Subject: Mobile robot for tending machines and benches

Hello,

We build factory automation and sell it through regional dealers. Their customers want one robot to serve several machines: a six-axis collaborative arm on a laser-guided vehicle. It drives to a bench, stands still, works there and drives on. We expect to sell 150 a year.

The arm must carry 12 kg at its tool face, with the load's centre up to 100 mm in front of it, anywhere in its reach. We need at least 1.1 m of reach from the arm's base axis, at benches 700 to 1,000 mm high. The tool face must follow ISO 9409-1-50-4-M6. Supply it with a camera and a small gripper for parts of up to 0.5 kg and 12 mm across. The gripper must not drop a part when power fails.

Aisles are tight. Keep the vehicle within 700 x 950 mm, able to turn round in a 1.2 m aisle, and within 230 kg without its load, for customers' lifts. It should drive at 1.2 m/s and cross 4 mm sills and 3 degree ramps. It runs on 48 V for an eight-hour shift and charges itself at a dock.

People walk and work around it, so its safety functions must reach performance level d. It works indoors, with dust and some splashing; the arm should meet IP54, with no cable outside it to snag.

Dealers do the repairs. They must be able to change the battery or a driven wheel without taking the arm off, and swap a single arm joint.

This is a middle-priced machine: cost counts, but not ahead of uptime. We have lathes, machining centres, a sheet-metal and welding shop, printers and an assembly hall. Our suppliers cover forgings, castings, extrusions, plastic and rubber moulding, gears, heat treatment, coating, electronics and drives.

Regards,
Product management

**Design reasoning**

**What 12 kg at arm's length asks**

The hardest case is the arm stretched level. Links of 595 and 571 mm, with 108.5 mm from the fifth axis to the tool face, put that face 1,275 mm from the shoulder. The load gives 12 x 9.81 x 1.275 = 150 N m there. The arm's own weight, estimated at 9.8 kg for a large joint and 2.1 kg for a wrist joint, adds about 160. With the load's centre 100 mm further out, the shoulder holds about 325 N m.

The shoulder axis stands 824 mm above the floor, near the middle of the bench heights, so neither end of that range costs much reach.

**Two joint sizes for six axes**

One joint size throughout would be simplest to stock. But three 9.8 kg joints at the wrist would load the shoulder with 3 x 9.8 x 9.81 x 1.17 = 337 N m before any payload. A third size for the elbow would save mass, since the elbow needs only about 140 N m, but it would add another casting, motor and reducer. I take two sizes, 450 of each a year, and accept an oversized elbow.

- **Large joint:** a 120:1 strain wave reducer, rated at 451 N m mean, and a 4.3 N m motor. At 75 % efficiency the rated 350 N m takes 350 / (120 x 0.75) = 3.9 N m from the motor. At 2,400 rpm the axis turns at 120°/s.
- **Small joint:** a 100:1 reducer rated at 39 N m. The worst wrist lever to the load's centre is 0.24 m, which makes 28 N m, or about 30 with the joints' own weight.

Crossed rollers in each reducer carry the tilting load. The rear ball bearing only steadies the rotor and floats on a wave washer.

**Stopping a fast rotor with a small pin**

A solenoid pin that drops between the lobes of a star is a short, light brake, but it would stop a fast rotor dead. The star therefore sits between two lined plates under a wave spring and can slip. On the large joint that gives 2 x 0.3 x 250 N x 0.032 m = 4.8 N m, or 580 N m at the axis: 1.8 times the stretched arm's load. A shim sets the force at each joint's torque test.

**Links and the cable inside them**

The upper arm is a 110 x 4 mm tube of 6061. At its bored ends, where 3.5 mm of wall remains, 325 N m makes only 11 MPa, or some 33 at the dowel holes, against a fatigue strength near 95; stiffness decides the size. The forearm tube is 90 x 3. Turned ends, and a cast elbow at the forearm's root, are bonded into the tubes and clocked by dowels.

A 48 V pair and a bus cable run from joint to joint through hollow shafts. Each cable tube turns with the output and shields the leads from the motor shaft. Its bore is 22 mm in the large joints and 10 mm in the small. The leads twist along the tube, and a rubber grip keeps the twist away from the plugs. At the wrist a full turn falls on some 100 mm of lead, whose life is to be tested. Software alone limits the axes; there are no hard stops. That stays open: a fault could tear the leads, so travelling stops or limits monitored to level d must be added.

**Turning in the aisle**

Driven wheels at one end would leave more room in the middle, but with the axle 300 mm back the far corners would sweep a 1.5 m circle. Two wheels at mid-length let the 814 x 610 mm body turn within 0.98 m. Four swivel castors carry the corners.

Each wheel slides on two 16 mm rods under coil springs, 10 mm up and 15 mm down. A 3° ramp asks for 350 x tan 3° / 2 = 9 mm, down at the foot and up at the crest. The springs' 57 mm of preload and the unit's weight put about 500 N on each tyre.

Each 400 W motor gives 24 N m through a 20:1 gearbox, so the pair can push with 2 x 24 / 0.09 = 530 N. The tyres grip with about 500 N at a friction of 0.5. Lifting two evenly loaded castors over a 4 mm sill takes about 260.

**Standing still under a stretched arm**

Sprung wheels leave only about 930 N on the castors. At 0.217 m from the middle these resist some 200 N m, too little for 325. Ballast would need 58 kg more just to break even, and 243 kg breaks the mass limit.

Instead, a hydraulic strut locks each suspension while its wheel is braked. The vehicle then leans on its wheels, 0.2625 m out: 197 kg x 9.81 x 0.2625 = about 500 N m, or 1.5 times the load. The arm may leave its stowed pose only when both struts report locked.

Yaw is weaker. On the springs' load alone the tyres grip with 2 x 500 x 0.5 x 0.2625 = 131 N m, so the controller must hold J1 to 120, or less once the grip on oily floors is measured. The stretched, loaded arm therefore swings up to speed slowly. If power fails in mid-swing, the brakes' 720 N m, gear drag included, can slew the vehicle or lift one side. The controller therefore caps the speed of J1 to J3 as the arm stretches, and to level d, since people stand near; the caps, still to be worked out and tried, cost cycle time.

**A shift from one battery, and people nearby**

A mean draw of 230 W over eight hours takes 1,840 Wh. The bought 48 V, 40 Ah pack holds 1,920. It lies low behind the axle, against the arm's weight.

A laser scanner looks out through a slot round the front, and two ultrasonic sensors watch the back. A safety relay rated for level d takes these, three stop buttons, the suspension locks and the arm's stowed signal. Motors, reducers, bearings, encoders, castors, struts, gripper and camera are also bought.

**Shapes that 150 a year can pay for**

- **Joint housings, foot and elbow:** sand cast in A356, then machined at bores and faces. Patterns are cheap, and cored rooms save cutting from solid.
- **Joint caps:** moulded in ABS with drafted screw wells. The one cap with the status light is printed in resin.
- **Shafts, flanges and hubs:** turned, then drilled.
- **Chassis:** a 10 mm laser-cut floor plate with steel pillars up to a 6 mm deck plate. A welded pedestal of 40 mm square tube carries the arm.
- **Covers:** mostly 1.5 mm steel, flat, bent or rolled. Deck cover and hood top are vacuum-formed ABS, because their sloping edges would need much welding in steel.

**Building it, and taking it apart at a dealer's**

Each joint is built from the output end, then closed from the cap end. Castors, wheel units and electrics go on the floor plate; skirt, deck and pedestal follow, then battery and switchgear. The arm goes on joint by joint from its foot.

For repair, the rear hatch opens on six screws. The switchgear plate comes out, then the battery. For a wheel, the vehicle stands on 200 mm blocks: with the brake released, each wheel screw turns to the bottom, where a driver passes under the skirt, and the wheel drops through its slot. An arm joint parts at its rings of radial screws under rubber bands. Inside a joint, one bonded ring must be warmed and drawn before the reducer comes off the motor shaft.

**Check against the brief**

- **Payload:** met on calculation at the wrist, with 30 N m against 39. Not yet shown at J2: 325 against 350 leaves 7 %, on estimated weights. The arm must be weighed, and J2's motor tried for heat at that load.
- **Reach:** met; about 1.26 m at 1,000 mm height, and more at 700.
- **Tool face:** met, to ISO 9409-1-50-4-M6: four M6 on 50 mm, a 63 mm spigot, a 31.5 mm bore and a 6 mm dowel.
- **Gripper:** met; it opens 14 mm, and 2 x 40 N at a friction of 0.2 holds 16 N against a part's 5. A brake keeps the grip without power. It cannot use the arm's 12 kg. The camera is fitted beside it.
- **Size:** met; about 625 x 833 mm over speaker, charging contacts and screw heads.
- **Turning:** met; 0.98 m with the arm stowed.
- **Mass:** met at an estimated 185 kg, or 195 with the larger battery; to be weighed.
- **Speed:** met; 150 rpm on a 180 mm wheel is 1.4 m/s. Curves are limited to 1 m/s² so that the stowed, loaded robot does not heel.
- **Sills and ramps:** met on grip, with 260 N for a sill and 100 for the ramp against 500. At the crest under 1 mm of travel is left, so the tolerances must be added up; to be tested loaded.
- **Eight hours:** missed once the pack has aged, and to be tested with a new one; the pack's nominal charge leaves only 4 %, with nothing for ageing, so the shift relies on charging between jobs. Aged to 80 %, it holds 1,536 Wh and misses the shift. A 60 Ah pack must replace it, for 0.8 x 2,880 = 2,304 Wh, a quarter above the estimated draw; it adds about 10 kg and needs more room than the gear motors and the switchgear leave.
- **Charging at a dock:** contacts and docking sensor are provided, but the dock itself is not in the model yet; to be tested.
- **Level d:** missed; the scanner's slot ends near the front, so the vehicle's sides are largely unwatched. Two scanners at opposite corners must replace this one and the rear sensors; room for them has to be found. All the safety functions are then to be assessed and tested.
- **IP54:** to be assessed and tested.
- **No outside arm cable:** met; beyond the tool face the camera's lead would cross about 65 mm in the open, so a duct printed in resin covers it from the gripper's adapter to the camera. Two screws hold it on the camera bracket; it goes on after the gripper and comes off before it.
- **Service:** met for battery and wheels. Swapping a single joint is not shown: at the wrist the leads' XT30 plugs, some 11 mm across the corners, cannot pass a 10 mm bore. Slimmer plugs must replace them before the swap is tested.
- **150 a year:** the processes suit it.
- **Middle price:** not costed; suppliers' prices for all parts are still to be gathered.

The model does not yet include the new scanners, the larger battery, the dock, the slimmer wrist plugs, or the stops or monitored limits for the arm's axes: it still has the single scanner, the rear sensors, the 40 Ah pack and the XT30 plugs.

design.py (build123d, millimetres) builds the pieces and their assembly, and ends with product, the parts list, where each made piece names the folder of its shop programs. Its other words: bodies: what moves as one, the first standing still; joins: how the copies of a body hold; joints: a tree, each at 0 in the pose drawn; stops: copies that meet at the end of a range; couples: gears, screws, belts and cables; rolls: how it runs on the floor; springs: their two ends; cables: drawn only; order: each copy with the way it comes from, and how far; show: about six seconds of the product at work; along: threaded on before the wire is fixed; yearly: how many are made in a year; spec: the ratings, loads, sizes and flows of such a product; drives: what moves each axis; tools: tool points with their payload. Part 1 of 5:

FILE: design.py
"""Mobile manipulator: a six-axis collaborative arm on a laser-guided vehicle with two driven wheels."""

from collections import defaultdict, namedtuple
from functools import cache
from math import atan, cos, degrees, radians, sin, tan
from types import SimpleNamespace

from build123d import *


# ---------------------------------------------------------------- vehicle
WIDTH, LENGTH, CORNER = 610, 814, 50
SHEET = 1.5  # skirt, hood and controller
SKIRT_LOW, SKIRT_TOP, DECK_Z = 30, 314, 346
DECK_CHAMFER = 24
SHELL, SEAM_GAP = 3, 0.4  # formed covers, and the gap under their rims
SKIRT_PLAY, FIT_UP = 1.3, 0.15  # a side: round the floor plate, and where sheet is welded into sheet
SKIRT_TAPE, SKIRT_SLOT = 2, (7, 3.6)  # foam tape on the floor plate's edge and slots for the screws take up the rolled skirt's scatter
SLOT_LOW, SLOT_TOP, SLOT_BACK = 258, 306, -304
SKIRT_SCREWS_X, SKIRT_SCREWS_Y = (-249, -179, 0, 179, 249), (-325, -99, 99, 325)
FLOOR_Z, FLOOR_T = 34, 10
FLOOR_TOP = FLOOR_Z + FLOOR_T
DECK_T, DECK_INSET = 6, 30
DECK_LOW = DECK_Z - SHELL - DECK_T
LID_W, LID_L = 462, 700
COVER_SCREWS = (486, 676)
PILLAR_D = 25
ARM_Y, ARM_Z = -158, 681
PEDESTAL_BOLTS = [(x, ARM_Y + y) for x in (-108, 108) for y in (-100, 100)]
CABLE_WAY, CABLE_WAY_D, DECK_GROMMET_HOLE = (0, -80), 70, 60  # through deck and pedestal

# The castors stand as far out as they can swivel. Their treads are crowned, so that they swing round without scrubbing.
CASTOR_X, CASTOR_Y, CASTOR_WELL, REAR_PILLAR_X = 237, 330, 112, 222
CASTOR_D, CASTOR_W, CASTOR_H, CASTOR_TRAIL = 63, 30, 88, 20
CASTOR_PLATE, CASTOR_HOLES = (77, 67, 2.5), (61.5, 51.5)
BRIDGE_T, BRIDGE_W, BRIDGE_L = 5, 124, 84
WELD_NUT = (14, 6.5, 10.5)  # flats, height and collar of DIN 929 M8: a castor unbolts from below and drops through its well

WHEEL_D, WHEEL_W, WHEEL_X = 180, 45, 240  # x of the inner face
AXLE_D, AXLE_END, AXLE_PCD, AXLE_BORE, AXLE_DOWEL = 40, 5, 31.5, 20, (5, 10)  # the gearbox's output flange, to ISO 9409-1-31.5
# A wheel is changed from below, with the vehicle on 200 mm blocks. Each of its six screws is turned to the bottom, where a driver reaches it under the skirt;
# the wheel then slides 15 mm off its hub and drops through the floor plate's open slot.
HUB_D, HUB_PCD, HUB_PILOT, HUB_SEAT, HUB_DISC, HUB_WEB, HUB_BOSS, HUB_STEP = 142, 130, 112, 14, 7, 6, 52, 3
TREAD_T, RIM_T, WHEEL_WEB, WHEEL_SLOT, GEARBOX_SLOT_X = 12, 6, 8, 184, 135
GEARBOX_D, GEARBOX_L, GEARBOX_PILOT, GEARBOX_PCD = 80, 85, 60, 70
SERVO_W, SERVO_L = 60, 120
CARRIER_X, CARRIER_T, CARRIER_WEB, CARRIER_D, CARRIER_HOLE = 237, 30, 12, 96, 44  # x of the outer face
EAR_LOW, EAR_TOP, EAR_END, LUG_W, LUG_TOP = -30, 30, 82, 30, 64  # about the axle
ROD_D, ROD_Y, ROD_TOP, ROD_PILOT = 16, 66, 210, (12, 9)  # each rod's pilot stands in a reamed hole of the floor plate
ROD_X = CARRIER_X - CARRIER_T / 2
BUSH_D, BUSH_L, BUSH_FLANGE = 18, 17, 24
SPRING_D, SPRING_WIRE, SPRING_COILS, SPRING_FREE, SEAT_T = 26, 3, 18, 146, 5
# A strut locks each suspension whenever its wheel is braked. The springs then no longer lift the castors, and the vehicle stands on its wheels' wider track.
STRUT_D, STRUT_Z, STRUT_ROD, STRUT_STUD, STRUT_COIL, STRUT_FLANGE = 28, (172, 270), 10, (8, 12), (30, 35), (64, 5)
YOKE, YOKE_Z = (56, 160, 10), ROD_TOP + SEAT_T  # ties the rods' tops and carries the strut
# A stud is locked into each rod. It stands through seat and yoke while the springs are still free, so its nut winds the whole 57 mm of preload on, and off again.
YOKE_STUD, YOKE_STUD_IN = (8, 100), 18
WASHER, ROD_WASHER = (8.4, 16, 1.6), (8.4, 23, 4)  # ISO 7089 and DIN 6340
SPRING_LOW = WHEEL_D / 2 + EAR_TOP + 1
BUMP = 10  # the wheel's upward travel
DROOP = WHEEL_D / 2 + EAR_LOW - 1 - FLOOR_TOP

BATTERY, BATTERY_Y = (280, 200, 220), 165
STRAP_W, STRAP_T, STRAP_FOOT, STRAP_Y, STRAP_PLAY = 30, 3, 30, (100, 200), 1  # the battery slides in under the straps from the back
BATTERY_STOP, GEAR_PLATE = (200, 40), (294, 190)  # width and height of the angles before and behind it
BATTERY_PAD, BATTERY_PAD_GAP = (160, 60, 10), 7  # foam
BATTERY_GRIP, BATTERY_SOCKET = (120, 44, 26), (110, 26, 8)  # a recessed handle in its back; the shroud round its poles
BATTERY_GUIDE, GUIDE_FLARE = (30, 50, 10), 14  # a wedge before each leg of a strap
RAIL_Z, RAIL_L = 170, 274  # 35 x 7.5 top-hat rail to EN 60715, on the gear plate
HATCH_HOLE, HATCH_LAP, HATCH_SCREWS_Z = (304, 252), (20, 12), (90, 170, 250)  # in the back
DRIVE, DRIVE_AT = (50, 120, 110), (215, 165)
SCANNER_Y, SCANNER, SCANNER_HEAD = -352, (62, 62, 50), (56, 44)
SCANNER_WINDOW = (88, 70)
BRACKET_T, BRACKET_W, BRACKET_L = 3, 70, 76
SCANNER_Z = SLOT_LOW - 2 - SCANNER[2]
COMPUTER, COMPUTER_Y = (150, 120, 55), -195

SCREEN, SCREEN_AT, SCREEN_GLASS, SCREEN_HOLE = (196, 141), (40, 243), (148, 85), (168, 122)
SPEAKER, SPEAKER_AT = 80, (-204, 182)
LAMP, LAMP_AT = (136, 32), (-159, 287)
BUTTON_BOX, BUTTON_BOX_AT = (146, 58, 34), (224, 261)
BUTTONS_Y, STOP_Y, BUTTON_HOLE = (184, 225), 270, 22.3  # holes to IEC 60947-5-1
STOP_COLLAR, STOP_HEAD = 6, (40, 31)
BUTTON_L = 38  # a button or switch behind its panel
PORTS_Y, PORTS_Z = (177, 235), 194
ISOLATOR_BOX, ISOLATOR_BOX_AT, ISOLATOR_GRIP = (98, 98, 45), (191, 231), (16, 48, 37)
CHARGER, CHARGER_AT = (110, 44), (215, 180)
REAR_SENSOR_X, REAR_SENSOR_Z, REAR_SENSOR_L = 195, 270, 24  # they watch the back while the vehicle reverses or turns
DOCK_SENSOR_Z = 108  # under the charging plate; it sees the charger's coded beam over the last 180 mm

HOOD_W, HOOD_FRONT, HOOD_BACK, HOOD_CORNER, HOOD_CHAMFER = 562, -366, 22, 36, 32
HOOD_TOP = ARM_Z - 0.5
HOOD_WALL_TOP = HOOD_TOP - HOOD_CHAMFER
HOOD_FLANGE, HOOD_SCREW_X, HOOD_BRACES_Z, HOOD_HOLE = 22, 250, (385, 640), 188
HOOD_PAD_D, HOOD_PADS = 30, (300, 120)
RAIL_UNITS = {"Main fuse": (36, 80, 62), "Contactor": (45, 78, 88), "Precharge relay": (12, 80, 76), "Terminal block": (54, 90, 66), "Converter fuse": (18, 80, 62),
              "Converter": (40, 124, 112), "Safety relay": (45, 98, 112)}  # width, length, height
RAIL_GAP = 1
POST, POST_WALL, POST_X, POST_Y = 40, 3, 150, 112
PEDESTAL_BASE_T, PEDESTAL_TOP_T = 8, 12
ARM_PLATE_D, ARM_PLATE_T, ARM_PLATE_BORE, ARM_PLATE_PCD = 186, 20, 60, 120
POST_L = ARM_Z - ARM_PLATE_T - PEDESTAL_TOP_T - PEDESTAL_BASE_T - DECK_Z
GROMMET_Z, GROMMET_HOLE = 420, 40
HOOD_STOP_AT = (-235, 600)  # the second stop button stands proud of the hood's back, for the far side and the back

CASE_W, CASE_L, CASE_H, CASE_Y, DOOR_DEPTH = 388, 222, 256, 55, 21
MOUNT_D, MOUNT_H, MOUNT_X, MOUNT_Y = 44, 30, 165, (60, 195)  # y from the case's front
POCKET_L, POCKET_W, POCKET_H, POCKET_Y = 78, 22, 27, 84
FILTER, FILTER_HOLES, FILTER_AT = 80, 71.5, (127, 161)  # holes of an 80 mm fan
FAN_T = 25  # both fans blow toward +x: in at the computer's side, along the fins, and out at the power module's
HANDLE_L, HANDLE_W, HANDLE_RISE, HANDLE_Y = 212, 22, 22, 126
DOOR_SCREWS, DOOR_POST, CASE_FRAME_T, CASE_FRAME_W = (356, 224), 20, 4, 28
CASE_UNITS = {"Arm computer": (-95, 132, 130, 180, 60), "Arm power module": (95, 132, 130, 180, 90)}  # x, z, width, height, depth
PENDANT, PENDANT_AT, PENDANT_SOCKET_AT = (50, 150, 32), (40, 145), (120, 64)  # the arm's hand control is parked on the door by its magnets
MAGNET, MAGNET_PITCH = (20, 3), 50
PENDANT_PLUG_L, SOCKET_L = 34, 24  # before the door; a panel socket behind its panel

# ---------------------------------------------------------------- arm
SHOULDER_H, UPPER_ARM, ELBOW_OFFSET, FOREARM = 143, 595, 168, 571
UPPER_ARM_ANGLE, FOREARM_ANGLE, TOOL_YAW, TOOL_ROLL = 55.5, 0.7, 13, 23
STOWED = {"J1": 90, "J2": 45, "J3": -80, "J4": -55, "J5": -77, "J6": 23}

# A joint lies about the point where its own axis (z, toward the cap) meets that of its side branch (x).
# The reducers are a joint maker's units round catalogue gear sets, their cases cut to suit the barrel. The large one holds a cup set of size 40, 135 across and 53 long
LARGE = SimpleNamespace(
    name="Large", offset=182,  # from this point to the axis of the joint whose branch takes the output
    end=77, top=93, r_end=72.5, r_mid=77, r_top=73, saddle=8, seam=66, slant=6, edge=11, dish_r=56, dish=1.5,
    face=75, neck=17, neck_r=70.5, spigot_r=64, radials=12, radial=5, radial_l=16, radial_in=10, dowel=3, dowel_l=8,
    # housing and cap inside
    seat=-37, bore_r=57.5, sleeve_r=68, branch_r=62, branch_low=-56, wall=16, floor=27, room_r=71, cap_wall=3,
    # strain wave reducer
    flange_r=69, flange_t=35, flange_pcd=127, count=12, screw=5, flange_l=45, body_r=57.5, body_end=-28.5, out=-86, out_r=51, out_pcd=86, out_screw=6, out_l=16, out_dowel=(6, 14),
    hollow_r=18, input_r=27, input_end=-21.5, input_pcd=45, input_count=6, input_screw=4, input_l=10,
    # output flange, seal and cable tube
    gap=1, pilot=1.5, seal_r=63, seal_t=5, plate_t=8, pocket_r=54, tube_hole=26, tube_r=16, tube_wall=5, tube_top=59, steady=(30, 37, 4), set_screw=(3, 10),
    # frameless motor, shaft and rear bearing
    stack=25, stack_top=6, overhang=6.5, rim=2.8, gap_r=43.5, slots=24, poles=28, rotor_r=36, web=5, shaft_bore_r=26.5,
    bearing=(60, 78, 10), bearing_z=15, end_float=1, preload=120, tail_r=29, flats=56, lead_r=54, lead_hole=9, lead_d=6,
    # brake, encoders, board and cable plate
    star_z=28, star_t=2.5, star_r=47, root_r=39, lobe=12, pin_d=6, pin_r=43.5, solenoid=(13, 16, 24), foot_r=58, foot_y=13, foot_screw=3,
    wave=(4.5, 0.6, 1.4), waves=5, wave_free=2.6, wave_force=250, clip=(4, 1), groove=0.8,  # the clutch spring's width, strip and working height; its retaining ring's width and thickness
    ring_r=35, ring_t=5, post=4, post_r=64, lower_post=16, upper_post=20, board_r=69, absolute_r=25, plate=2,
    wire=3.5, bus=3.2, phase=2.6, port_r=48, arch=84, plug_y=34, plug_pitch=5, plug_h=14,
    top_ports=(10.6, 3.4, -9), side_ports=(-18.6, -11.4, 12), sensor_plug=(-17, 54),  # plus, minus and bus on the board; the winding's thermistor
    # 2400 rpm on 48 V takes the motor's fast winding, 20 A rms at 4.3 N m. At 75 % in the gear, rated is 3.9 N m at the motor; the board's 22 A end the peak at 4.8.
    ratio=120, rated=350, peak=430, speed=120, motor="frameless torque motor 115 x 25, bore 72, 4.3 N m, wound for 2400 rpm at 48 V, with thermistor",
    reducer="strain wave reducer, light hollow unit with a cup set 40, 120 to 1, 451 N m average, 617 N m peak, case 138, bore 36",
    grams=dict(case=2750, output=1230, input=320, stack=549, windings=370, rotor=367, outer=60, inner=43, seal=25, solenoid=32, pin=6, ring=38, absolute=40, steady=8, grip=5, wave=4, clip=6, lining=1.1, shim=2.1))
SMALL = SimpleNamespace(
    name="Small", offset=115,
    end=52, top=56, r_end=44.5, r_mid=47, r_top=45, saddle=5, seam=37, slant=10, edge=8, dish_r=30, dish=2,
    face=47, neck=10, neck_r=42.5, spigot_r=38, radials=8, radial=3, radial_l=10, radial_in=5.3, dowel=2, dowel_l=5,
    # housing and cap inside
    seat=-43, bore_r=35, sleeve_r=41, branch_r=36, branch_low=-30, wall=0, floor=8, room_r=42.5, cap_wall=2.4,
    # strain wave reducer
    flange_r=41, flange_t=6, flange_pcd=76, count=8, screw=3, flange_l=12, body_r=32, body_end=-25, out=-56, out_r=27, out_pcd=45, out_screw=4, out_l=10, out_dowel=(3, 8),
    hollow_r=9.5, input_r=15, input_end=-20, input_pcd=24, input_count=4, input_screw=2.5, input_l=6,
    # output flange, seal and cable tube
    gap=0.5, pilot=1, seal_r=37, seal_t=2, plate_t=5, pocket_r=31, tube_hole=13, tube_r=8, tube_wall=3, tube_top=34, steady=(15, 21, 4), set_screw=(2.5, 6),
    # frameless motor, shaft and rear bearing
    stack=10, stack_top=-7, overhang=5, rim=2, gap_r=25.5, slots=18, poles=20, rotor_r=20, web=2.5, shaft_bore_r=14.5,
    bearing=(35, 47, 7), bearing_z=-0.5, end_float=0.7, preload=50, tail_r=16.5, flats=31, lead_r=34, lead_hole=12, lead_d=4.2,
    # brake, encoders, board and cable plate
    star_z=9, star_t=2, star_r=29, root_r=24.5, lobe=8, pin_d=3, pin_r=27, solenoid=(10, 12, 21), foot_r=36, foot_y=10, foot_screw=2.5,
    wave=(3, 0.4, 1.2), waves=4, wave_free=2.2, wave_force=65, clip=(3, 0.7), groove=0.5,
    ring_r=21, ring_t=4, post=3, post_r=37, lower_post=15, upper_post=12, board_r=41.5, absolute_r=14, plate=1.5,
    wire=2.4, bus=2.8, phase=1.8, port_r=29, arch=49, plug_y=21, plug_pitch=3, plug_h=10,
    top_ports=(4, -1, -10), side_ports=(-10.5, -15.5, 12), sensor_plug=(-9, 33),
    ratio=100, rated=39, peak=60, speed=180, motor="frameless torque motor 70 x 10, bore 40, 48 V, 0.75 N m, 3500 rpm, with thermistor",
    reducer="strain wave reducer, short high-torque hollow unit 17, 100 to 1, 39 N m average, 70 N m peak, flange 82, bore 19",
    grams=dict(case=480, output=150, input=75, stack=89, windings=103, rotor=72, outer=17, inner=12, seal=4, solenoid=14, pin=2, ring=12, absolute=10, steady=3.5, grip=1, wave=1, clip=2, lining=0.5, shim=0.8))
BOARD_T, GASKET_T, GASKET_GAP, CAP_WASHER_T = 1.6, 2, 1.35, 0.5  # the gasket is closed-cell foam, squeezed by a third
SQUEEZE = 0.3  # how far a band or a seal's lip is drawn into what it presses on
SOLENOID_ANGLE, LEAD_ANGLE, READER_ANGLE, SET_SCREW_ANGLE, PORT_ANGLE, LAMP_ANGLE = 180, 90, 0, 15, -66, 212
# The brake star turns with its shaft by friction alone, dry and unoiled, between two lined plates under a wave spring. At the lining's friction of 0.3 it slips at 4.8 N m
# on J1 to J3 and 0.74 on J4 to J6. Without the gear's drag that is 580 and 74 N m at the joint: 1.8 times the stretched arm's 325, and 1.9 times the wrist's rated 39.
# With drag it is 720 and 92, which the reducers bear for a moment. Each clutch is set to its torque by a shim of up to 0.6: 190 to 310 N, and 45 to 85 N at the wrist.
CLUTCH_T, LINING_T, CLUTCH_SHIM = 0.8, 0.5, 0.3
HUB_T, HUB_SCREW, PEG, LEAD_PLUG_L, TUBE_STEP = 4, (2.5, 5), (2, 2.5), 6, 0.5
SLIP, BOND, PRESS, LEAD_IN = 0.02, 0.03, 0.01, 0.5  # on the radius: a pilot's play, a bond line, a press fit; the lead-in chamfer
SPIGOT_PLAY, LAP_PLAY = 0.05, 0.1  # on the radius: in a neck, and for the epoxy in a tube's bored end
DOWEL_PLAY = 0.03  # a dowel's reamed sliding hole
DRAW = 0.15  # a neck's countersinks lie so much deeper than the spigot's threads: the screws' cones draw the shoulders together
SIZES = {"Large": LARGE, "Small": SMALL}
for j in SIZES.values():
    j.mouth = j.face + j.neck  # the branch's end
    j.shoulder = j.mouth - j.offset  # where the output flange bears on the next branch
    j.clutch_z = j.star_z - LINING_T - CLUTCH_T
    j.shim_z = j.star_z + j.star_t + LINING_T + CLUTCH_T
    j.wave_z = j.shim_z + CLUTCH_SHIM
    j.wave_r = j.tail_r + 0.25  # the bore of spring, shim and lining
    j.hub_z = j.wave_z + j.wave[2] + j.clip[1]  # the motor encoder's ring stands on the retaining ring
    j.shaft_top = j.hub_z + HUB_T
    j.tube_bore = 2 * (j.tube_r - j.tube_wall)
    j.tip_r = j.steady[0] / 2 - TUBE_STEP  # the cable tube's end, and its flat
    j.tip_flat = j.tip_r - TUBE_STEP
    j.steady_z = j.shaft_top + 1 - j.steady[2]
    j.board_z = j.floor + j.lower_post
    j.absolute_z = j.board_z + BOARD_T + 4.6
    j.plate_z = j.board_z + BOARD_T + j.upper_post
    j.stroke = j.star_t + j.star_z - j.floor + 2

FOOT_R, FOOT_RIM, FOOT_BORE, FOOT_PCD = 94, 20, 124, 164
FOOT_H = SHOULDER_H + LARGE.shoulder
FOOT_PAD, FOOT_PAD_X, FOOT_POCKET, FOOT_SEAT = 44, 92, (47, 24), 11.5  # a bolt's pocket: its width at the back, and its depth
SOCKET_Z, SOCKET_HOLES = 19, 30  # bulkhead housing of size 3A
# The arm's harness ends at its foot. On the vehicle the controller's cable plugs into an inlet in the foot's floor; the covered socket at the side
# lies in parallel with it, for a controller that stands apart.
FOOT_RECESS, FOOT_FLOOR_T, FOOT_FLOOR_PCD = (146, 5), 2, 135
INLET_NOSE, ARM_PLUG, LATCH = (20, 18), (26, 58), 0.4  # diameters and lengths from the floor; how far a plug's latch catches
HARNESS_SOCKET, HARNESS_PLUG, HARNESS_NOSE, HARNESS_X = (26, 20, 12), (16, 20, 10), (12, 8, 7), -34  # J1's leads plug in on the foot's floor
UPPER_D, UPPER_WALL, FLARE, FLARE_COLLAR, LAP = 110, 4, 26, 4, 30
FORE_D, FORE_WALL, FORE_COLLAR = 90, 3, 5
LABEL, LABEL_DEPTH = (158, 18, 6), 1.2  # the shallow field in the forearm's side: length, width, corner
LAP_CUT, LAP_PIN = 0.5, (4, 6)  # bored out of a tube's wall for the lap; the flush dowel that clocks each lap
ELBOW_SEAM, ELBOW_WALL = 86, 5.5
ELBOW_MOUTH = ELBOW_OFFSET + LARGE.shoulder
# Round sections of the elbow, each from a point inside the bend to one on its back.
ELBOW_ROWS = [((72.5, 61), (-72.5, 61)), ((72.8, 57), (-70, 36)), ((73.8, 53), (-57, 3)), ((75.5, 50), (-32, -24)),
              ((78, 47.5), (4, -40)), ((81.5, 45.8), (46, -45)), ((ELBOW_SEAM, FORE_D / 2), (ELBOW_SEAM, -FORE_D / 2))]
LIGHT_Z, LIGHT_H, LIGHT_R, LIGHT_BORE = 70, 10, 44, 70
LIGHT_PLUG_H, LIGHT_SEAT_R, LIGHT_SEAL, LIGHT_SEAL_Z = 3.8, 31.8, (61, 1.5), 1.8  # the ring is pushed on over a greased O-ring, squeezed 13 %
PRY_NOTCH = (3, 10, 1.2)  # under the ring's rim
TOOL_L, TOOL_WALL = 44, 8
TOOL_SPIGOT, TOOL_SPIGOT_L, TOOL_BORE, TOOL_BORE_L, TOOL_PCD = 63, 6.5, 31.5, 6.2, 50  # ISO 9409-1-50-4-M6
TOOL_FITTINGS_Z, TOOL_SOCKET_ANGLE, TOOL_BUTTON_ANGLE = -20, -48, 112
FITTING_THREAD, FITTING_PITCH = 10, 0.75  # panel thread of a front-mounted M8 socket
TOOL_MODULE = (10, 30, 7)  # radii and height
CAMERA, CAMERA_X, CAMERA_BRACKET_T = (29, 29, 32), 98, 5
CAMERA_DUCT, DUCT_FOOT, DUCT_GAP = (15, 22, 2), (12, 32, 2), 0.3  # width, height and wall; its foot; the gap to adapter and camera
ADAPTER_T, ADAPTER_D, ADAPTER_L = 8, 38, 36
GRIPPER, GRIPPER_HOLES, JAW, JAW_GAP, JAW_TRAVEL = (42, 25, 62), 16, (7, 12, 22), 14, 5
GRIPPER_TURN, GRIPPER_GROOVES, GRIPPER_SIDE_HOLES, GUIDE_CAP = 90, 18, (34, 15), 5  # from the camera; the pitch of its sensor grooves; pitch and height of its side holes
GUIDE_L, GUIDE_W, GUIDE_H = JAW_GAP + 2 * JAW[0] + 2 * JAW_TRAVEL, JAW[1] + 6, 6
FINGER_T, FINGER_L, FINGER_HOLES = 5, 46, (6, 14)

# ---------------------------------------------------------------- common features
UP, DOWN = (Align.CENTER, Align.CENTER, Align.MIN), (Align.CENTER, Align.CENTER, Align.MAX)
X, Y, Z = Vector(1, 0, 0), Vector(0, 1, 0), Vector(0, 0, 1)
PITCH = {2.5: 0.45, 3: 0.5, 4: 0.7, 5: 0.8, 6: 1, 8: 1.25, 10: 1.5, 12: 1.75}
TAP_DRILL = {2.5: 2.05, 3: 2.5, 4: 3.3, 5: 4.2, 6: 5, 8: 6.8, 10: 8.5, 12: 10.2}
CLEAR = {2.5: 2.9, 3: 3.4, 4: 4.5, 5: 5.5, 6: 6.6, 8: 9, 10: 11}
HEAD = {2.5: 4.5, 3: 5.5, 4: 7, 5: 8.5, 6: 10, 8: 13, 10: 16}
KEY = {2.5: 2, 3: 2.5, 4: 3, 5: 4, 6: 5, 8: 6, 10: 8}
SINK_UNDER = 0.25  # a countersunk head lies so far under a curved face

# A hole: z of its place points out of the metal; kind is "drill", "tap", "ream" or "flat"; sink is a countersink's diameter, fine a fine thread's pitch.
Bore = namedtuple("Bore", "at d depth kind sink fine", defaults=("drill", 0, 0))


def thread_of(bore):
    """Pitch and tap drill."""
    return (bore.fine, round(bore.d - bore.fine + 0.01, 1)) if bore.fine else (PITCH[bore.d], TAP_DRILL[bore.d])


def frame(origin, z, x):
    return Location(Plane(origin, x_dir=x, z_dir=z))


def way(at):
    """The z direction of a place."""
    return Plane(at).z_dir


FLIP = Rot(180, 0, 0)


def circle_of(pcd, count, z=0, start=0):
    return [Rot(0, 0, start + 360 * k / count) * Pos(pcd / 2, 0, z) for k in range(count)]


def grid_of(dx, dy, z=0):
    return [Pos(x * dx / 2, y * dy / 2, z) for x in (-1, 1) for y in (-1, 1)]


def section(points, plane=Plane.XZ):
    """A closed outline. A third number at a corner is a chamfer, or if negative a radius."""
    with BuildSketch() as outline:
        Polygon(*[p[:2] for p in points], align=None)
        for u, v, size in (p for p in points if len(p) == 3):
            corner = outline.vertices().sort_by_distance((u, v, 0))[0]
            chamfer(corner, size) if size > 0 else fillet(corner, -size)
    return plane * outline.sketch


def strip(points, t, plane=Plane.XZ, radius=None):
    """The section of a bent sheet, whose thickness lies to the left of the line through the points."""
    radius = radius or t
    line = [Vector(*p) for p in points]
    ways = [(b - a).normalized() for a, b in zip(line, line[1:])]
    near, far = [], []
    for p, before, after in zip(line, ways[:1] + ways, ways + ways[-1:]):
        q = p + Z.cross(before + after) * (t / (1 + before.dot(after)))
        turn = before.cross(after).Z
        inner, outer = ((-radius,), (-radius - t,)) if abs(turn) > 0.01 else ((), ())
        near.append((p.X, p.Y, *(outer if turn > 0 else inner)))
        far.append((q.X, q.Y, *(inner if turn > 0 else outer)))
    return section(near + far[::-1], plane)


def bore_room(bore):
    """The room that a hole takes, with the drill's point."""
    r, depth = bore.d / 2, bore.depth
    points = [(0, 0.2), (bore.sink / 2 + 0.2, 0.2), (r, r - bore.sink / 2)] if bore.sink else [(0, 0), (r, 0)]
    points.append((r, -depth))
    if bore.kind == "tap":
        pitch, core = thread_of(bore)
        r, depth = core / 2, depth + 2 * pitch
        points += [(r, -bore.depth), (r, -depth)]
    points.append((0, -depth - (0 if bore.kind == "flat" else r * tan(radians(31)))))
    return Solid.revolve(section(points).face(), 360, Axis.Z).moved(bore.at)


def drill(bores):
    add([bore_room(bore) for bore in bores], mode=Mode.SUBTRACT)


def threads_of(bores):
    """The tapped holes of a bought unit."""
    return [{"male": False, "d": b.d, "pitch": PITCH[b.d], "from": b.at.position, "to": b.at.position - way(b.at) * b.depth} for b in bores if b.kind == "tap"]


def ring(inner, outer, low, high, edge=0):
    corner = (edge,) if edge else ()
    with BuildPart() as part:
        revolve(section([(inner, low, *corner), (outer, low, *corner), (outer, high, *corner), (inner, high, *corner)]), Axis.Z)
    return part.part


def tray(width, length, depth):
    """A sheet with four flanges folded up from z = 0; the sizes are outside."""
    with BuildPart() as part:
        for span, run, plane in ((width, length, Plane.XZ), (length, width, Plane.YZ)):
            extrude(strip([(-span / 2, depth), (-span / 2, 0), (span / 2, 0), (span / 2, depth)], SHEET, plane), run / 2 - 2 * SHEET, both=True)
    return part.part


# ---------------------------------------------------------------- joint: housing and cap
def barrel_section(j, inset=0, top=None):
    """Half of the bulged barrel, from the output end to the cap's top."""
    with BuildSketch() as outline:
        with BuildLine():
            side = ThreePointArc((j.r_end - inset, -j.end), (j.r_mid - inset, 0), (j.r_top - inset, j.top))
            Polyline(side @ 1, (0, j.top), (0, -j.end), side @ 0)
        make_face()
        if top:
            split(bisect_by=Plane((0, top, 0), z_dir=-Y))
    return Plane.XZ * outline.sketch


def seam_plane(j, lift=0):
    """The slanted face under the cap, rising toward the branch."""
    return Plane((0, 0, j.seam), x_dir=X.rotate(Axis.Y, -j.slant), z_dir=Z.rotate(Axis.Y, -j.slant)).offset(lift)


def branch_mouth(j):
    return frame((j.mouth, 0, 0), X, Z)


def neck_profile(j):
    """The neck that takes a spigot, about its mouth: band seat outside, pilot bore inside."""
    return [(j.r_end, -j.neck), (j.neck_r, -j.neck), (j.neck_r, 0, 0.3), (j.spigot_r, 0, 0.3), (j.spigot_r, -j.neck - 1)]


def radial_places(j, under=0, draw=0):
    return [at * Rot(0, 90, 0) for at in circle_of(2 * (j.neck_r - under), j.radials, draw - j.radial_in, 180 / j.radials)]


def dowel_place(j):
    return Pos(-(j.neck_r + j.spigot_r) / 2, 0, 0)


def neck_bores(j, mouth):
    """Radial countersunk screws and the clocking dowel, under the band"""
    screws = [Bore(mouth * at, CLEAR[j.radial], j.neck_r - j.spigot_r + 1, sink=round(2.24 * j.radial + 2 * (SINK_UNDER + DRAW), 2)) for at in radial_places(j)]
    return [*screws, Bore(mouth * dowel_place(j), j.dowel, j.dowel_l * 0.6 + 1, "ream")]


def spigot_bores(j, shoulder):
    depth = j.spigot_r - j.pocket_r + 2 * PITCH[j.radial] + 0.5
    screws = [Bore(shoulder * at, j.radial, depth, "tap") for at in radial_places(j, j.neck_r - j.spigot_r, DRAW)]
    return [*screws, Bore(shoulder * dowel_place(j) * FLIP, j.dowel + 0.1, j.dowel_l * 0.4 + 0.5)]


def post_places(j, z):
    return circle_of(2 * j.post_r, 3, z)


def solenoid_screw_places(j, z):
    return [Rot(0, 0, SOLENOID_ANGLE) * Pos(j.foot_r, side * j.foot_y, z) for side in (-1, 1)]


def peg_places(j):
    """The two pegs that line the solenoid's pin up with its guide hole."""
    return [Pos(j.foot_r, side * (j.foot_y - 2 * j.foot_screw), j.floor) for side in (-1, 1)]


def flange_screw_places(j, z):
    return [at * FLIP for at in circle_of(j.flange_pcd, j.count, z, 180 / j.count)]


def reducer_seat_bores(j):
    return [Bore(at, j.screw, j.flange_l - j.flange_t + 1.5, "tap") for at in flange_screw_places(j, j.seat)]


def rear_wall_bores(j):
    """Board posts, the solenoid's screws and pegs, the brake pin's guide, and a way for the motor's leads with their plugs on"""
    return [*(Bore(at, j.post, 2 * j.post + 1.5, "tap") for at in post_places(j, j.floor)),
            *(Bore(at, j.foot_screw, 5.5, "tap") for at in solenoid_screw_places(j, j.floor)),
            *(Bore(Rot(0, 0, SOLENOID_ANGLE) * at, PEG[0], PEG[1] + 1.5, "ream") for at in peg_places(j)),
            Bore(Rot(0, 0, SOLENOID_ANGLE) * Pos(j.pin_r, 0, j.floor), j.pin_d + 0.3, 4),
            Bore(Rot(0, 0, LEAD_ANGLE) * Pos(j.lead_r, 0, j.floor), j.lead_hole, j.floor - j.wall + 2.5)]


def housing_bore(j):
    """The turned inside, from the output end: flange room, reducer and stator bore, the floating bearing's sliding seat, electronics room."""
    bore, bearing, lip = j.bore_r + BOND, j.bearing[1] / 2, j.bearing_z + j.bearing[2] + j.end_float
    return [(j.flange_r + 0.2, -j.end), (j.flange_r + 0.2, j.seat), (bore, j.seat, LEAD_IN), (bore, j.stack_top), (j.bore_r - j.rim + 1, j.stack_top),
            (j.bore_r - j.rim + 1, j.wall), (bearing + BOND / 2, j.wall, LEAD_IN), (bearing + BOND / 2, lip), (bearing - 2, lip), (bearing - 2, j.floor), (j.room_r, j.floor), (j.room_r, j.top)]


@cache
def housing_skin(j_name):
    """Barrel and branch, blended at the saddle; the branch is left long."""
    j = SIZES[j_name]
    with BuildPart() as skin:
        revolve(barrel_section(j), Axis.Z)
        with BuildSketch(Plane.YZ):
            Circle(j.r_end)
        extrude(amount=j.mouth + j.neck)
        fillet(skin.edges().filter_by(GeomType.BSPLINE), j.saddle)
    return skin.part


def branch_room(j, stock=0, beyond=0):
    """The cored room in the branch: it lies round the motor's sleeve and opens into the electronics room."""
    with BuildPart() as room:
        with BuildSketch(Plane.YZ):
            Circle(j.branch_r)
            with Locations((0, j.branch_low)):
                Rectangle(2 * j.branch_r, j.branch_r, align=(Align.CENTER, Align.MAX), mode=Mode.SUBTRACT)
        extrude(amount=j.mouth + beyond)
        with Locations((0, 0, j.floor + stock)):
            Cylinder(j.sleeve_r, 2 * j.end, align=DOWN, mode=Mode.SUBTRACT)
        with Locations((0, 0, j.seat + 6)):
            Cylinder(j.flange_r + 4.5, j.end, align=DOWN, mode=Mode.SUBTRACT)  # the wall round the reducer
    return room.part


def housing(j):
    mouth = branch_mouth(j)
    with BuildPart() as part:
        add(housing_skin(j.name))
        split(bisect_by=Plane.YZ.offset(j.face), keep=Keep.BOTTOM)
        split(bisect_by=seam_plane(j, -GASKET_GAP), keep=Keep.BOTTOM)
        with Locations(mouth * Pos(0, 0, -j.neck - 1)):
            Cylinder(j.spigot_r, j.neck, align=UP, mode=Mode.SUBTRACT)
        revolve(section([*neck_profile(j)[1:4], (j.spigot_r, -j.neck)], Plane(mouth * Location(Plane.XZ))), Axis.X)
        revolve(section([(0, -j.end), *housing_bore(j), (0, j.top)]), Axis.Z, mode=Mode.SUBTRACT)
        add(branch_room(j), mode=Mode.SUBTRACT)
        drill(neck_bores(j, mouth) + reducer_seat_bores(j) + rear_wall_bores(j))
    return part.part


def cap_body(j, inset=0):
    """The cap as a solid of revolution, or with inset the room in it."""
    top = j.top - inset
    with BuildPart() as body:
        revolve(barrel_section(j, inset, top if inset else None), Axis.Z)
        fillet(body.edges().filter_by(GeomType.CIRCLE).sort_by(Axis.Z)[-1], j.edge - inset)
        dish = j.dish_r + 0.3 * inset
        revolve(section([(0, top - j.dish), (dish - 2 * j.dish, top - j.dish), (dish, top), (0, top)]), Axis.Z, mode=Mode.SUBTRACT)
    return body.part


def cap_wells(j, top):
    """The screws' wells and holes, drafted."""
    seat, well = j.plate_z + j.plate + j.cap_wall, HEAD[j.post] / 2 + 0.25
    with BuildPart() as one:
        revolve(section([(0, seat - j.cap_wall), (CLEAR[j.post] / 2, seat - j.cap_wall), (CLEAR[j.post] / 2 + 0.05, seat), (well, seat), (well + (top - seat) / 80, top), (0, top)]), Axis.Z)
    return [at * one.part for at in post_places(j, 0)]


def cap_bosses(j, top):
    """Bosses that stand on the cable plate, each tied to the wall."""
    low, r = j.plate_z + j.plate, HEAD[j.post] / 2 + 1.7
    with BuildPart() as bosses:
        with BuildSketch(Plane.XY.offset(low)):
            with PolarLocations(j.post_r + j.post, 3):
                Rectangle(3 * j.post + 4, 1.5 * j.post)
        extrude(amount=top - low, taper=-1)
        split(bisect_by=seam_plane(j, 0.5))
        with Locations(*post_places(j, low)):
            Cone(r, r + (top - low) / 60, top - low, align=UP)
    return bosses.part


def cap(j):
    with BuildPart() as room:
        add(cap_body(j, j.cap_wall))
        add(cap_bosses(j, j.top), mode=Mode.SUBTRACT)
    with BuildPart() as part:
        add(cap_body(j))
        split(bisect_by=seam_plane(j))
        add(room.part, mode=Mode.SUBTRACT)
        add(split(cap_bosses(j, j.top), seam_plane(j), Keep.BOTTOM, mode=Mode.PRIVATE))
        add(cap_wells(j, j.top + 1), mode=Mode.SUBTRACT)
    return part.part


def make_light_cap():
    """The last joint's cap: taller, with a floor for the status light."""
    j = SMALL
    bosses = cap_bosses(j, LIGHT_Z)
    with BuildPart() as room:
        revolve(section([(0, 0), (j.room_r + 1.5, 0), (LIGHT_R - j.cap_wall, LIGHT_Z - j.cap_wall), (0, LIGHT_Z - j.cap_wall)]), Axis.Z)
        add(bosses, mode=Mode.SUBTRACT)
    with BuildPart() as part:
        revolve(barrel_section(j), Axis.Z)
        revolve(section([(0, j.top), (j.r_top, j.top), (LIGHT_R, LIGHT_Z), (0, LIGHT_Z)]), Axis.Z)
        split(bisect_by=seam_plane(j))
        add(room.part, mode=Mode.SUBTRACT)
        add(split(bosses, seam_plane(j), Keep.BOTTOM, mode=Mode.PRIVATE))
        add(cap_wells(j, LIGHT_Z + 1), mode=Mode.SUBTRACT)
        plug, root = LIGHT_SEAT_R - 0.2, LIGHT_SEAL[0] / 2
        groove = [(plug, LIGHT_SEAL_Z - 1), (root, LIGHT_SEAL_Z - 1), (root, LIGHT_SEAL_Z + 1), (plug, LIGHT_SEAL_Z + 1)]
        revolve(section([(0, 0), (plug, 0), *groove, (plug, LIGHT_PLUG_H), (0, LIGHT_PLUG_H)], Plane.XZ.shift_origin(Z * LIGHT_Z)), Axis.Z)
        with Locations((0, 0, LIGHT_Z + LIGHT_PLUG_H)):
            Hole(LIGHT_BORE / 4, LIGHT_PLUG_H + j.cap_wall + 1)  # the lamp's and the button's leads
        with Locations((-LIGHT_R, 0, LIGHT_Z)):
            Box(2 * PRY_NOTCH[0], *PRY_NOTCH[1:], align=DOWN, mode=Mode.SUBTRACT)
    return part.part


def make_light_ring():
    """Is prised off at the cap's notch, with its button, and frees the cap's screws."""
    with BuildPart() as part:
        revolve(section([(LIGHT_SEAT_R, 0, LEAD_IN), (LIGHT_R, 0), (LIGHT_R, LIGHT_H, -7), (LIGHT_BORE / 2, LIGHT_H), (LIGHT_BORE / 2, LIGHT_H - 3), (LIGHT_SEAT_R, LIGHT_H - 3)]), Axis.Z)
    return part.part


def make_status_lamp():
    with BuildPart() as part:
        add(ring(LIGHT_BORE / 4 + 2, LIGHT_BORE / 2 - 4, 0, BOARD_T))
        with Locations(*circle_of(LIGHT_BORE - 14, 12, BOARD_T)):
            Box(3, 4, 1.2, align=UP)
    return part.part


def make_teach_button():
    with BuildPart() as part:
        revolve(section([(0, -4), (10, -4), (10, 0), (LIGHT_BORE / 2 - 0.1, 0), (LIGHT_BORE / 2 - 0.1, 2.5), (16, 2.5), (13, 1), (9, 1), (8, 2.5), (0, 2.5)]), Axis.Z)
    return part.part


def gasket(j):
    """Flat ring in the slanted seam"""
    return ring(j.room_r + 0.8, j.room_r + 3.5, 0, GASKET_T)


def band(j):
    """Stretched over the radial screws; it seals on their seat and between the two shoulders."""
    return ring(j.neck_r - SQUEEZE, j.r_end, -j.neck - SQUEEZE, SQUEEZE)


def cap_washer(j):
    """Seals the screw's hole in the cap"""
    return ring(j.post / 2, HEAD[j.post] / 2, 0, CAP_WASHER_T)


# ---------------------------------------------------------------- joint: reducer and output
def reducer_case(j):
    hub, low = j.hollow_r * 1.25 + 0.3, j.out + j.pilot + 0.5
    with BuildPart() as part:
        revolve(section([(hub, j.body_end), (j.bore_r, j.body_end, 0.8), (j.bore_r, j.seat), (j.flange_r, j.seat), (j.flange_r, j.seat - j.flange_t), (j.body_r, j.seat - j.flange_t),
                         (j.body_r, low, 0.3), (j.out_r + 0.3, low), (j.out_r + 0.3, j.seat - 2), (hub, j.seat - 2)]), Axis.Z)
        with Locations(*flange_screw_places(j, j.seat - j.flange_t)):
            Hole(CLEAR[j.screw] / 2, j.flange_t)
    return part.part


def output_screw_places(j, z):
    return [at * FLIP for at in circle_of(j.out_pcd, j.count, z)]


def output_dowel_place(j, z):
    return Rot(0, 0, 180 / j.count) * Pos(j.out_pcd / 2, 0, z) * FLIP


def reducer_output_bores(j):
    """The screws' friction carries 740 and 130 N m; the dowel clocks the flange."""
    d, length = j.out_dowel
    return [*(Bore(at, j.out_screw, j.out_l - j.plate_t + 2, "tap") for at in output_screw_places(j, j.out)), Bore(output_dowel_place(j, j.out), d, length / 2, "flat")]


def reducer_output(j):
    """The inner ring of the crossed roller bearing, which carries the flexspline."""
    with BuildPart() as part:
        add(ring(j.hollow_r * 1.25 + 0.3, j.out_r, j.out, j.seat - 2.3, 0.3))
        drill(reducer_output_bores(j))
    return part.part


def input_screw_places(j, z):
    return circle_of(j.input_pcd, j.input_count, z)


def reducer_input_bores(j):
    return [Bore(at, j.input_screw, j.input_l - j.web + 1, "tap") for at in input_screw_places(j, j.input_end)]


def reducer_input(j):
    """The hollow shaft with the wave generator's cam."""
    with BuildPart() as part:
        revolve(section([(j.hollow_r, j.out + 1), (j.hollow_r * 1.25, j.out + 1), (j.hollow_r * 1.25, j.body_end + 0.3), (j.input_r, j.body_end + 0.3),
                         (j.input_r, j.input_end, 0.3), (j.hollow_r, j.input_end)]), Axis.Z)
        add([bore_room(b._replace(kind="flat")) for b in reducer_input_bores(j)], mode=Mode.SUBTRACT)
    return part.part


def output_flange_blank(j):
    collar, tip, plate, seal = -j.end - j.gap, j.shoulder - j.neck, j.out - j.plate_t, j.out + j.pilot
    with BuildPart() as part:
        revolve(section([(j.seal_r, collar, LEAD_IN), (j.r_end, collar, 0.3), (j.r_end, j.shoulder), (j.spigot_r - SPIGOT_PLAY, j.shoulder), (j.spigot_r - SPIGOT_PLAY, tip, 0.8), (j.pocket_r, tip, LEAD_IN),
                         (j.pocket_r, plate), (j.tube_hole / 2, plate), (j.tube_hole / 2, plate + 1), (j.tube_r + BOND, plate + 1), (j.tube_r + BOND, j.out, LEAD_IN),
                         (j.out_r + SLIP, j.out), (j.out_r + SLIP, seal, 0.3), (j.seal_r, seal)]), Axis.Z)
    return part.part


def output_flange_bores(j):
    return [*spigot_bores(j, Pos(0, 0, j.shoulder)), *(Bore(at, CLEAR[j.out_screw], j.plate_t + 1) for at in output_screw_places(j, j.out - j.plate_t)),
            Bore(output_dowel_place(j, j.out - j.plate_t), j.out_dowel[0] + DOWEL_PLAY, j.plate_t + 1.5, "ream")]


def output_flange(j):
    with BuildPart() as part:
        add(output_flange_blank(j))
        drill(output_flange_bores(j))
    return part.part


def lip_seal(j):
    """A slim seal for robot joints; its lip runs on the reducer's case."""
    low, rim, lip = j.out + j.pilot, j.seal_r + SQUEEZE / 3, j.body_r - SQUEEZE
    with BuildPart() as part:
        revolve(section([(rim, low), (rim, low + j.seal_t), (lip, low + j.seal_t), (lip, low + 0.6 * j.seal_t), (j.body_r + 2, low)]), Axis.Z)
    return part.part


def cable_tube_blank(j):
    bore, mouth, journal, low = j.tube_bore / 2, j.tube_hole / 2, j.steady[0] / 2 - BOND / 2, j.out - j.plate_t + 1
    with BuildPart() as part:
        revolve(section([(bore, low), (j.tube_r, low, 0.3), (j.tube_r, j.steady_z - LEAD_IN), (journal, j.steady_z - LEAD_IN), (journal, j.absolute_z), (j.tip_r - SLIP, j.absolute_z),
                         (j.tip_r - SLIP, j.tube_top, 0.3), (bore, j.tube_top, 0.3)]), Axis.Z)
        revolve(section([(0, low), (mouth + 0.3, low), (mouth, low + 0.3), (mouth, j.out + 1), (0, j.out + 1)]), Axis.Z, mode=Mode.SUBTRACT)  # seat of the bush
    return part.part


def cable_tube(j):
    """Turns with the output, shields the harness from the motor shaft and carries the absolute encoder's ring. It slides in its bearing, and draws out with the flange."""
    with BuildPart() as part:
        add(cable_tube_blank(j))
        with Locations((j.tip_flat, 0, j.absolute_z)):
            Box(j.tip_r, 2 * j.tip_r, j.tube_top, align=(Align.MIN, Align.CENTER, Align.MIN), mode=Mode.SUBTRACT)  # the set screw's flat
    return part.part


def cable_bush(hole, bore, length):
    """A rubber sleeve with a collar, pushed into a hole below z = 0."""
    r = hole / 2 + SQUEEZE / 3
    with BuildPart() as part:
        revolve(section([(bore / 2, 1), (r + 1.5, 1), (r + 1.5, 0), (r, 0), (r, -length, 0.3), (bore / 2, -length)]), Axis.Z)
    return part.part


def tube_bush(j):
    return cable_bush(j.tube_hole, j.tube_bore, j.plate_t)


def lane_of(j, lane):
    """Where plus, minus and bus lie across a joint's hollow shaft."""
    return (1, 0, -1)[lane] * (j.wire + 0.6)


def harness_grip(j, leads=None):
    """Sits in the cable plate and holds the harness still, so that it twists along the tube and not at the plugs."""
    leads, r = leads or j, j.tube_r
    with BuildPart() as part:
        revolve(section([(0, -1.5), (r + 1.5, -1.5), (r + 1.5, 0), (r, 0), (r, j.plate), (r + 1.5, j.plate), (r + 1.5, j.plate + 1.5), (0, j.plate + 1.5)]), Axis.Z)
        for lane, d in enumerate((leads.wire, leads.wire, leads.bus)):
            with Locations((0, lane_of(j, lane))):
                Hole(d / 2)
    return part.part


# ---------------------------------------------------------------- joint: motor, brake and electronics
def stator_stack(j):
    with BuildPart() as part:
        add(ring(j.gap_r, j.bore_r, j.stack_top - j.stack, j.stack_top))
        with Locations(*circle_of(2 * j.gap_r, j.slots, j.stack_top)):
            Box(2.4, 1.2, j.stack, align=DOWN, mode=Mode.SUBTRACT)  # slot mouths
    return part.part


def stator_windings(j):
    with BuildPart() as part:
        for low in (j.stack_top, j.stack_top - j.stack - j.overhang):
            add(ring(j.gap_r + 1.3, j.bore_r - j.rim, low, low + j.overhang, 1.2))
    return part.part


def rotor(j):
    with BuildPart() as part:
        add(ring(j.rotor_r, j.gap_r - 0.6, j.stack_top - j.stack - 2, j.stack_top + 2))
        with Locations(*circle_of(2 * j.gap_r - 1.2, j.poles, j.stack_top + 2)):
            Box(5, 0.5, j.stack + 4, align=DOWN, mode=Mode.SUBTRACT)  # between the magnets
    return part.part


def motor_shaft_blank(j):
    nose, collar, journal = j.input_end - 2, j.stack_top + 2, j.bearing[0] / 2
    with BuildPart() as part:
        revolve(section([(j.input_r + SLIP, nose, LEAD_IN), (j.rotor_r - BOND, nose, LEAD_IN), (j.rotor_r - BOND, collar), (j.rotor_r + 2, collar), (j.rotor_r + 2, collar + 2),
                         (journal + 1.5, collar + 2), (journal + 1.5, j.bearing_z), (journal + PRESS / 2, j.bearing_z), (journal + PRESS / 2, j.clutch_z, 0.2), (j.tail_r - SLIP, j.clutch_z),
                         (j.tail_r - SLIP, j.shaft_top, 0.3), (j.shaft_bore_r, j.shaft_top, 0.3), (j.shaft_bore_r, j.input_end + j.web), (j.hollow_r, j.input_end + j.web),
                         (j.hollow_r, j.input_end), (j.input_r + SLIP, j.input_end)]), Axis.Z)
    return part.part


def motor_shaft_bores(j):
    return [Bore(at * FLIP, CLEAR[j.input_screw], j.web + 0.5) for at in input_screw_places(j, j.input_end)]


def motor_shaft(j):
    with BuildPart() as part:
        add(motor_shaft_blank(j))
        add(ring(j.tail_r - j.groove, j.tail_r + 1, j.hub_z - j.clip[1] - 0.1, j.hub_z), mode=Mode.SUBTRACT)  # the retaining ring's groove
        with Locations(*circle_of(j.flats, 2, j.clutch_z)):
            Box(j.tail_r, 2 * j.tail_r, j.tail_r, align=(Align.MIN, Align.CENTER, Align.MIN), mode=Mode.SUBTRACT)  # flats that drive the clutch plates
        drill(motor_shaft_bores(j))
    return part.part


def ball_track(j, play=0):
    """The room that the balls run in."""
    bore, outside, width = j.bearing
    middle = j.bearing_z + width / 2
    return ring(bore / 2 + 1, outside / 2 - 2.5 + play, middle - width / 4 - play, middle + width / 4 + play)


def bearing_outer(j):
    bore, outside, width = j.bearing
    with BuildPart() as part:
        add(ring(bore / 2 + 2.1, outside / 2, j.bearing_z, j.bearing_z + width, 0.4))
        add(ball_track(j, 0.05), mode=Mode.SUBTRACT)
    return part.part


def bearing_inner(j):
    bore, outside, width = j.bearing
    with BuildPart() as part:
        add([ring(bore / 2, bore / 2 + 2, j.bearing_z, j.bearing_z + width, 0.4), ball_track(j)])
    return part.part


def bearing_spacer(j):
    """Shuts the inner ring in between the shaft's shoulder and the clutch."""
    bore, outside, width = j.bearing
    inner, outer, low = bore / 2 + 0.1, bore / 2 + 1.8, j.bearing_z + width
    with BuildPart() as part:
        revolve(section([(inner, low), (outer, low), (outer, j.clutch_z, 0.2), (inner, j.clutch_z, 0.2)]), Axis.Z)
    return part.part


def bearing_spring(j):
    """A wave washer, drawn flat, that takes up the drive's length behind the floating bearing"""
    bore, outside, width = j.bearing
    return ring(outside / 2 - 3, outside / 2 - 0.3, j.bearing_z + width, j.bearing_z + width + j.end_float + SQUEEZE / 2)

def support_ring(j):
    """Closes the motor shaft's tail and seats the bearing that steadies the cable tube. It slides in by hand on a demountable retaining compound,
    so no force goes through the reducer. Warmed, it is drawn by its inner lip with a puller that stands on the shaft's end."""
    seat, fit, low, top = j.steady[1] / 2 + BOND / 2, j.shaft_bore_r - SLIP, j.shaft_top - 2 * j.ring_t, j.shaft_top + 1
    with BuildPart() as part:
        revolve(section([(j.steady[1] / 2 - 1, low), (fit, low, LEAD_IN), (fit, j.shaft_top), (j.flats / 2 - 0.1, j.shaft_top), (j.flats / 2 - 0.1, top), (seat, top, 0.3), (seat, j.steady_z),
                         (j.steady[1] / 2 - 1, j.steady_z)]), Axis.Z)
    return part.part


def steady_outer(j):
    bore, outside, width = j.steady
    return ring(bore / 2 + 1.4, outside / 2, j.steady_z, j.steady_z + width, 0.2)


def steady_inner(j):
    bore, outside, width = j.steady
    return ring(bore / 2, bore / 2 + 1.3, j.steady_z, j.steady_z + width, 0.2)


def brake_star(j, stock=0):
    """Stainless, so that its ground faces need no oil; stock is left on each of them for the grinder."""
    with BuildPart() as part:
        with BuildSketch(Plane.XY.offset(-stock)) as outline:
            with PolarLocations(0, 6, start_angle=SOLENOID_ANGLE + 30):
                Rectangle(j.star_r, j.lobe, align=(Align.MIN, Align.CENTER))
            Circle(j.star_r, mode=Mode.INTERSECT)
            Circle(j.root_r)
            fillet(outline.vertices(), 1)
        extrude(amount=j.star_t + 2 * stock)
        Hole(j.tail_r + 0.15)
    return part.part


def clutch_plate(j):
    """Slides on the shaft's flats, one on each side of the star."""
    with BuildPart() as part:
        Cylinder(j.ring_r, CLUTCH_T, align=UP)
        with BuildSketch():
            Circle(j.tail_r + 0.1)
            Rectangle(j.flats + 0.2, 3 * j.tail_r, mode=Mode.INTERSECT)
        extrude(amount=CLUTCH_T, mode=Mode.SUBTRACT)
    return part.part


def clutch_lining(j):
    """Bonded to its plate, on the side toward the star."""
    return ring(j.wave_r, j.ring_r, CLUTCH_T, CLUTCH_T + LINING_T)


def clutch_shim(j):
    """Lies under the spring and sets its force; its thickness is chosen at the joint's torque test."""
    return ring(j.wave_r, j.wave_r + j.wave[0], j.shim_z, j.wave_z)


def clutch_spring(j):
    """A wave spring, drawn flat, between the shim and the retaining ring"""
    width, t, height = j.wave
    return ring(j.wave_r, j.wave_r + width, j.wave_z - SQUEEZE / 2, j.wave_z + height)


def retaining_ring(j):
    width, t = j.clip
    with BuildPart() as part:
        add(ring(j.tail_r - j.groove, j.tail_r - j.groove + width, j.hub_z - t, j.hub_z))
        with Locations((j.tail_r, 0, j.hub_z)):
            Box(3 * width, 2, t, align=DOWN, mode=Mode.SUBTRACT)
    return part.part


def lead_plug(j):
    """Closes the rear wall round the motor's leads, and keeps them 3 mm and more from the star."""
    return ring(j.lead_d / 2, j.lead_hole / 2 + SQUEEZE / 2, -LEAD_PLUG_L, 0, 0.3)


def solenoid_frame(j):
    """Powered, it holds the pin above the star; its spring drops the pin between two lobes and into the wall's guide hole."""
    deep, wide, tall = j.solenoid
    low = j.star_z + j.star_t + 1
    with BuildPart() as part:
        with Locations((j.pin_r, 0, low)):
            Box(deep, wide, tall, align=UP)
        with Locations((j.pin_r + deep / 2, 0, j.floor)):
            Box(1.5, wide, low - j.floor + tall, align=(Align.MIN, Align.CENTER, Align.MIN))
            Box(j.foot_r - j.pin_r - deep / 2 + j.foot_screw, 2 * j.foot_y + 2 * j.foot_screw, 2, align=(Align.MIN, Align.CENTER, Align.MIN))
        with Locations(*[(j.foot_r, side * j.foot_y, j.floor + 2) for side in (-1, 1)]):
            Hole(CLEAR[j.foot_screw] / 2, 2)
        with Locations(*peg_places(j)):
            Cylinder((PEG[0] - DOWEL_PLAY) / 2, PEG[1], align=DOWN)
        with Locations((j.pin_r, 0, low)):
            Cylinder(j.pin_d / 2 + 0.05, 2, align=UP, mode=Mode.SUBTRACT)
        with Locations((j.pin_r, 0, low + 2)):
            Cylinder(j.pin_d / 2 + 1.5, j.stroke + 1 + 5, align=UP, mode=Mode.SUBTRACT)
    return part.part


def brake_pin(j):
    low = j.star_z + j.star_t + 1
    collar = low + 2 + j.stroke + 1
    with BuildPart() as part:
        revolve(section([(0, low), (j.pin_d / 2, low, LEAD_IN), (j.pin_d / 2, collar), (j.pin_d / 2 + 1.45, collar), (j.pin_d / 2 + 1.45, collar + 5), (0, collar + 5)]), Axis.Z)
    return part.part


def hub_screw_place(j, r):
    return frame((r, 0, j.hub_z + HUB_T / 2), X, Y)


def motor_ring_bores(j):
    return [Bore(hub_screw_place(j, j.ring_r), HUB_SCREW[0], j.ring_r - j.tail_r + 0.5, "tap")]


def motor_encoder_ring(j):
    with BuildPart() as part:
        add(ring(j.tail_r, j.ring_r, j.hub_z, j.shaft_top, 0.3))
        drill(motor_ring_bores(j))
    return part.part


def set_screw_place(j, r):
    return Rot(0, 0, SET_SCREW_ANGLE) * frame((r, 0, j.absolute_z + j.ring_t / 2), X, Y)


def encoder_ring_bores(j):
    return [Bore(set_screw_place(j, j.absolute_r), j.set_screw[0], j.absolute_r - j.tip_r + 0.5, "tap")]


def output_encoder_ring(j):
    """Stands on the tube's shoulder with its set screw on the flat, so the axis keeps its zero when ring and board have been off."""
    with BuildPart() as part:
        add(ring(j.tip_r, j.absolute_r, j.absolute_z, j.absolute_z + j.ring_t, 0.3))
        drill(encoder_ring_bores(j))
    return part.part


def make_encoder_reader():
    with BuildPart() as part:
        Box(5, 8, 3.8, align=UP)
    return part.part


def servo_board(j):
    deep, wide, tall = j.solenoid
    with BuildPart() as part:
        with BuildSketch() as outline:
            Circle(j.board_r)
            with Locations(Rot(0, 0, SOLENOID_ANGLE) * Pos(j.pin_r - deep / 2 - 1, 0)):
                Rectangle(j.board_r, wide + 2, align=(Align.MIN, Align.CENTER), mode=Mode.SUBTRACT)
            with Locations(Rot(0, 0, LEAD_ANGLE) * Pos(j.lead_r - j.lead_d / 2, 0)):
                Rectangle(j.board_r, j.lead_d + 1, align=(Align.MIN, Align.CENTER), mode=Mode.SUBTRACT)  # the motor's leads are laid in from the rim
            fillet(outline.vertices().filter_by(lambda v: abs(v.Y) > 1), 1)
            Circle(j.tube_r + 1.5, mode=Mode.SUBTRACT)
            with Locations(*post_places(j, 0)):
                Circle(j.post / 2 + 0.15, mode=Mode.SUBTRACT)
        extrude(amount=BOARD_T)
    return part.part


def cable_plate(j):
    """Three arms and a ring that guide the harness over the board."""
    with BuildPart() as part:
        with BuildSketch():
            Circle(j.tube_r + j.post + 1)
            with PolarLocations(j.post_r / 2, 3):
                SlotCenterToCenter(j.post_r, 3 * j.post)
            Circle(j.tube_r, mode=Mode.SUBTRACT)
            with Locations(*post_places(j, 0)):
                Circle(CLEAR[j.post] / 2, mode=Mode.SUBTRACT)
        extrude(amount=j.plate)
    return part.part


# ---------------------------------------------------------------- the made pieces of the two joint sizes
def make_large_housing():
    return housing(LARGE)


def make_small_housing():
    return housing(SMALL)


def make_large_cap():
    return cap(LARGE)


def make_small_cap():
    return cap(SMALL)


def make_large_cap_gasket():
    return gasket(LARGE)


def make_small_cap_gasket():
    return gasket(SMALL)


def make_large_band():
    return band(LARGE)


def make_small_band():
    return band(SMALL)


def make_large_output_flange():
    return output_flange(LARGE)


def make_small_output_flange():
    return output_flange(SMALL)


def make_large_cable_tube():
    return cable_tube(LARGE)


def make_small_cable_tube():
    return cable_tube(SMALL)


def make_large_motor_shaft():
    return motor_shaft(LARGE)


def make_small_motor_shaft():
    return motor_shaft(SMALL)


def make_large_support_ring():
    return support_ring(LARGE)


def make_small_support_ring():
    return support_ring(SMALL)


def make_large_bearing_spacer():
    return bearing_spacer(LARGE)


def make_small_bearing_spacer():
    return bearing_spacer(SMALL)


def make_large_brake_star():
    return brake_star(LARGE)


def make_small_brake_star():
    return brake_star(SMALL)


def make_large_clutch_plate():
    return clutch_plate(LARGE)


def make_small_clutch_plate():
    return clutch_plate(SMALL)


def make_large_servo_board():
    return servo_board(LARGE)


def make_small_servo_board():
    return servo_board(SMALL)


def make_large_cable_plate():
    return cable_plate(LARGE)


def make_small_cable_plate():
    return cable_plate(SMALL)


# ---------------------------------------------------------------- foot and links
FOOT_MOUTH, FOOT_SOCKET = Pos(0, 0, FOOT_H), frame((FOOT_PAD_X, 0, SOCKET_Z), X, Y)
FOOT_FLOOR = Pos(0, 0, FOOT_RECESS[1] - FOOT_FLOOR_T)
HARNESS_AT = Pos(HARNESS_X, 0, FOOT_FLOOR_T)  # on the floor, under the socket's mouth
HARNESS_SCREWS = [Pos(0, -HARNESS_SOCKET[1] / 2 - 3) * at for at in circle_of(HARNESS_SOCKET[0] - 10, 2)]


def foot_bolt_places(z):
    return circle_of(FOOT_PCD, 4, z, 45)


def foot_dowel_places(z):
    return circle_of(FOOT_PCD, 2, z, 90)
